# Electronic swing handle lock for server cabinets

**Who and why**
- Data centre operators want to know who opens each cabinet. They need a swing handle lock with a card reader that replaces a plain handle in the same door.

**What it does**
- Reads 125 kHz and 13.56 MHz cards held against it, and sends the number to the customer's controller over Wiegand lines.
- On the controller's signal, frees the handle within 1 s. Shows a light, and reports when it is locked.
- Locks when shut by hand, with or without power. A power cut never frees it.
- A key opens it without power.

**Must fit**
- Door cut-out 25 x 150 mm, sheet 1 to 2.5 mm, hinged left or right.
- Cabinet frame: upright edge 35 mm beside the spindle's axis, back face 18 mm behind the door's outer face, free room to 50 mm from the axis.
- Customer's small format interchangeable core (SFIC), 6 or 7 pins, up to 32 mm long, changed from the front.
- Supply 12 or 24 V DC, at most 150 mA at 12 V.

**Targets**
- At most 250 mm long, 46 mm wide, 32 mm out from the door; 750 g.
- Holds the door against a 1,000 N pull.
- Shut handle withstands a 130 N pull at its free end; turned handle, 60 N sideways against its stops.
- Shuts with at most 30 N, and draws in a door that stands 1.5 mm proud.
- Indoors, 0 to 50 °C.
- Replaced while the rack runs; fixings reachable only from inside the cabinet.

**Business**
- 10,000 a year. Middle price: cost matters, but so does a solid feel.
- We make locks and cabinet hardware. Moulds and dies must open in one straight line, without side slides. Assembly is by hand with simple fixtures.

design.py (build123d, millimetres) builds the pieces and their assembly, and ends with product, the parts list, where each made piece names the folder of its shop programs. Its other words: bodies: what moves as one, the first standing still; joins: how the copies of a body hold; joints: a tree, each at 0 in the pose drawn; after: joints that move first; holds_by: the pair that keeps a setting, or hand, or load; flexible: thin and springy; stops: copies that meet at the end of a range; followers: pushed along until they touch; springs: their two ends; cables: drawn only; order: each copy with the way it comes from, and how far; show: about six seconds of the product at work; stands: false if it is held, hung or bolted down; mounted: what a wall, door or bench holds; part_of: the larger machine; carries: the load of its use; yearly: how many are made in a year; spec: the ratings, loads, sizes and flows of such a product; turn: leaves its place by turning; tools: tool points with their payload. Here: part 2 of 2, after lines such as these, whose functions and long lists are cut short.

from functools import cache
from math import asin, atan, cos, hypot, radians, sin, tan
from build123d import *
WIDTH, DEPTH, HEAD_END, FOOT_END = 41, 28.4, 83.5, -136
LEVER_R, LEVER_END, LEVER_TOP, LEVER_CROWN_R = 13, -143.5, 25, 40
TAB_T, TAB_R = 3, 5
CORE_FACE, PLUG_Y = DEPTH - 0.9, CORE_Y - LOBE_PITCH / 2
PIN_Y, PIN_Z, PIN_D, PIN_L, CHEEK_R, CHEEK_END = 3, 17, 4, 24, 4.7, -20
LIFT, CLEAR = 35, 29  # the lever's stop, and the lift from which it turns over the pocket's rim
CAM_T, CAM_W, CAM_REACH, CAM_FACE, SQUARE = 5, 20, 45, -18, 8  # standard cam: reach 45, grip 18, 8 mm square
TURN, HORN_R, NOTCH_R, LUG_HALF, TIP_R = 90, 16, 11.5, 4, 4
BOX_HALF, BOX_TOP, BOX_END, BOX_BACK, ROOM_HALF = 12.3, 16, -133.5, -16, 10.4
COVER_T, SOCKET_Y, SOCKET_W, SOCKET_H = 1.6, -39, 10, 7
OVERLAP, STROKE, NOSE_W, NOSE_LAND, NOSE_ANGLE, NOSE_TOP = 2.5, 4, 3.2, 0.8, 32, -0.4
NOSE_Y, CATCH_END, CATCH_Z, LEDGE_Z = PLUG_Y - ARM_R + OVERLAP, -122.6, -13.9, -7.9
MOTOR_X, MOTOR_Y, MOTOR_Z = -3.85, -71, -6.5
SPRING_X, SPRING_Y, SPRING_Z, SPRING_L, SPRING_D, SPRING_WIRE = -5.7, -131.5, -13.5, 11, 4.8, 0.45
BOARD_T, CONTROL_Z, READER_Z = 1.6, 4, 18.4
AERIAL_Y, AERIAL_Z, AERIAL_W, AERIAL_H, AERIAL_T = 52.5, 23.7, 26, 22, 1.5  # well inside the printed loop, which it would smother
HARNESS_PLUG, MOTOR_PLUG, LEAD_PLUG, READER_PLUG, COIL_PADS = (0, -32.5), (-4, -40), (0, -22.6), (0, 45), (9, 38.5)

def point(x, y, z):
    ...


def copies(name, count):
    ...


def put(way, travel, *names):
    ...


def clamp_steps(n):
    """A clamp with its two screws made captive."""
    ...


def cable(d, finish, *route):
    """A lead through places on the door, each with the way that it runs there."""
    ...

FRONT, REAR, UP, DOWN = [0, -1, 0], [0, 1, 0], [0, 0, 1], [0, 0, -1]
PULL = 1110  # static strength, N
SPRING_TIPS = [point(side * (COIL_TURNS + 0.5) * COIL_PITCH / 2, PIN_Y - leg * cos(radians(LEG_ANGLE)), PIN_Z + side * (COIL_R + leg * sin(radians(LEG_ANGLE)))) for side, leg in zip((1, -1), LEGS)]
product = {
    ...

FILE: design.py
    "joints": [
        {"name": "motor", "type": "hinge", "on": "frame", "moves": "rotor", "at": point(MOTOR_X, MOTOR_Y, MOTOR_Z), "axis": DOWN},
        {"name": "catch", "type": "slide", "on": "frame", "moves": "catch", "at": point(0, NOSE_Y, CATCH_Z), "axis": DOWN, "range": [0, STROKE + 0.7]},
        {"name": "turn", "type": "hinge", "on": "frame", "moves": "spindle", "at": point(0, 0, 0), "axis": REAR, "range": [0, TURN], "after": {"motor": 180, "lift": LIFT}, "holds_by": "hand"},  # friction only slows its fall
        {"name": "lift", "type": "hinge", "on": "spindle", "moves": "lever", "at": point(0, PIN_Y, PIN_Z), "axis": [-1, 0, 0], "range": [0, LIFT], "after": {"motor": 180}, "holds_by": ["Catch-1", "Barrel arm-1"]},
        {"name": "key", "type": "hinge", "on": "lever", "moves": "plug", "at": point(0, PLUG_Y, 0), "axis": REAR},
    ],
    "followers": [{"joint": "catch", "between": ["Catch-1", "Drive cam-1", "Barrel arm-1"], "toward": -1}],
    "stops": [
        {"joint": "lift", "at": 0, "between": ["Lever-1", "Housing-1"]}, {"joint": "lift", "at": LIFT, "between": ["Lever-1", "Spindle-1"]},
        {"joint": "turn", "at": 0, "between": ["Door cam-1", "Chassis-1"]}, {"joint": "turn", "at": TURN, "between": ["Door cam-1", "Chassis-1"]},
    ],
    "springs": [
        {"copy": "Catch spring-1", "from": ["frame", point(SPRING_X, SPRING_Y, SPRING_Z)], "to": ["catch", point(SPRING_X, SPRING_Y + SPRING_L, SPRING_Z)]},
        {"copy": "Lift spring-1", "from": ["spindle", SPRING_TIPS[1]], "to": ["lever", SPRING_TIPS[0]]},
    ],
    "cables": [
        cable(3, "black plastic", ((*HARNESS_PLUG, CONTROL_Z - 1), REAR), ((0, SOCKET_Y, BOX_BACK + 6.5), REAR)),
        *[cable(1, colour, ((MOTOR_X + 4 * side, MOTOR_Y + 26.8, MOTOR_Z), UP), ((MOTOR_PLUG[0] + side, MOTOR_PLUG[1], CONTROL_Z - 1), FRONT)) for side, colour in ((1, "red plastic"), (-1, "black plastic"))],
        *[cable(d, colour, ((x, LEAD_PLUG[1], 7), UP), ((x, -18, 7), UP), ((lane, 0, z), UP), ((15.8, 25, z), UP), ((x, READER_PLUG[1], READER_Z - 5), FRONT), ((x, READER_PLUG[1], READER_Z - 1), FRONT))
          for d, colour, x, lane, z in ((0.8, "red plastic", 5.5, 16.5, 7.5), (0.8, "black plastic", 4.5, 15.5, 6.5), (2.4, "grey plastic", -1, 14, 4.5))],
        *[cable(0.3, "copper", ((COIL_PADS[0] + side, AERIAL_Y - AERIAL_H / 2 + 1, AERIAL_Z + 0.5), DOWN), ((COIL_PADS[0] + 1.5 * side, COIL_PADS[1], READER_Z + 1), REAR)) for side in (-1, 1)],
    ],
    "carries": [{"on": ["Door cam-1"], "newtons": PULL, "way": REAR}],
    "spec": {
        "size": [None, None, HEAD_END - LEVER_END], "grams": 665, "volts": 12, "watts": 1.6,
        "mates": [["Chassis-1", "swing handle cut-out 25 x 150"], ["Lever-1", "SFIC core"]],
        "swap": {"pull": FRONT, "grip": "Housing-1", "tools": True, "undo": ["Cam screw-1", *copies("Clamp screw", 4)]},
        # The motor's steady torque; then the rated pull, and a hand's full force on the stops and the latch
        "work": [{"drive": "motor", "by": "motor", "out": "catch", "travel": STROKE, "rated": 45}],
        "loads": [{"on": "Door cam-1", "newtons": PULL, "way": REAR, "at": point(5 - CAM_REACH, 4, CAM_FACE)}, {"joint": "turn", "newton_metres": 10},
                  {"joint": "lift", "newtons": 100}, {"on": "Lever-1", "newtons": 150, "way": FRONT, "at": point(0, LEVER_END + 4, LEVER_TOP - TAB_T)}],
    },
    "order": [
        {"put": ["Housing-1"]},
        put(REAR, 30, "Light bar-1"),
        put(REAR, 30, "Aerial coil-1"),
        put(REAR, 30, "Reader board-1"),
        put(REAR, 30, *copies("Reader screw", 2)),
        {"group": "chassis", "steps": [{"put": ["Chassis-1"]}, put(FRONT, 25, "Control board-1"), put(FRONT, 20, *copies("Board screw", 4))]},
        put(REAR, 25, "@chassis"),
        put(REAR, 45, *copies("Housing screw", 4)),
        {"group": "drive", "steps": [{"put": ["Gear motor-1", "Motor shaft-1"]}, put(DOWN, 15, "Drive cam-1")]},
        put(REAR, 30, "@drive"),
        {"group": "handle", "steps": [
            {"put": ["Lever-1"]}, put(REAR, 30, "Magnet-1"), put(FRONT, 45, "Tailpiece-1"), put(FRONT, 45, "Core spacer-1"),
            put(REAR, 15, "Lift spring-1"), put(REAR, 40, "Spindle-1"), put([1, 0, 0], 30, "Hinge pin-1"), put(REAR, 40, "O-ring-1")]},
        put(FRONT, 60, "@handle"),
        *[put(REAR, 20, name + "-1") for name in ("Wave washer", "Shim ring", "Circlip")],
        {"group": "catch", "steps": [{"put": ["Catch-1"]}, put(FRONT, 10, "Catch magnet-1")]},
        put(REAR, 25, "@catch"),
        *[put(REAR, 20, name + "-1") for name in ("Catch spring", "Barrel arm", "Arm washer", "Arm lock washer", "Arm screw")],
        {"group": "cover", "steps": [{"put": ["Rear cover-1"]}, put(FRONT, 20, "Harness socket-1")]},
        put(REAR, 20, "@cover"),
        put(REAR, 15, *copies("Cover screw", 2)),
        {"group": "upper clamp", "steps": clamp_steps(1)},
        {"group": "lower clamp", "steps": clamp_steps(2)},
        put(REAR, 25, "@upper clamp"),
        put(REAR, 25, "@lower clamp"),
        {"group": "cam", "steps": [
            {"put": ["Keeper-1"]}, put(REAR, 20, "Cam screw-1"), put(FRONT, 20, "Bolt retainer-1"), put(FRONT, 20, "Door cam-1"), put(REAR, 20, "Keeper screw-1")]},
        put(REAR, 20, "@cam"),
    ],
    "show": [{"light": True, "seconds": 0.5}, {"move": {"motor": 180}, "seconds": 0.8}, {"move": {"lift": LIFT}, "seconds": 0.5}, {"move": {"motor": 360}, "seconds": 0.7},
             {"move": {"turn": TURN}, "seconds": 1.1}, {"move": {"turn": 0}, "seconds": 1.1}, {"move": {"lift": 0}, "seconds": 1}],
}
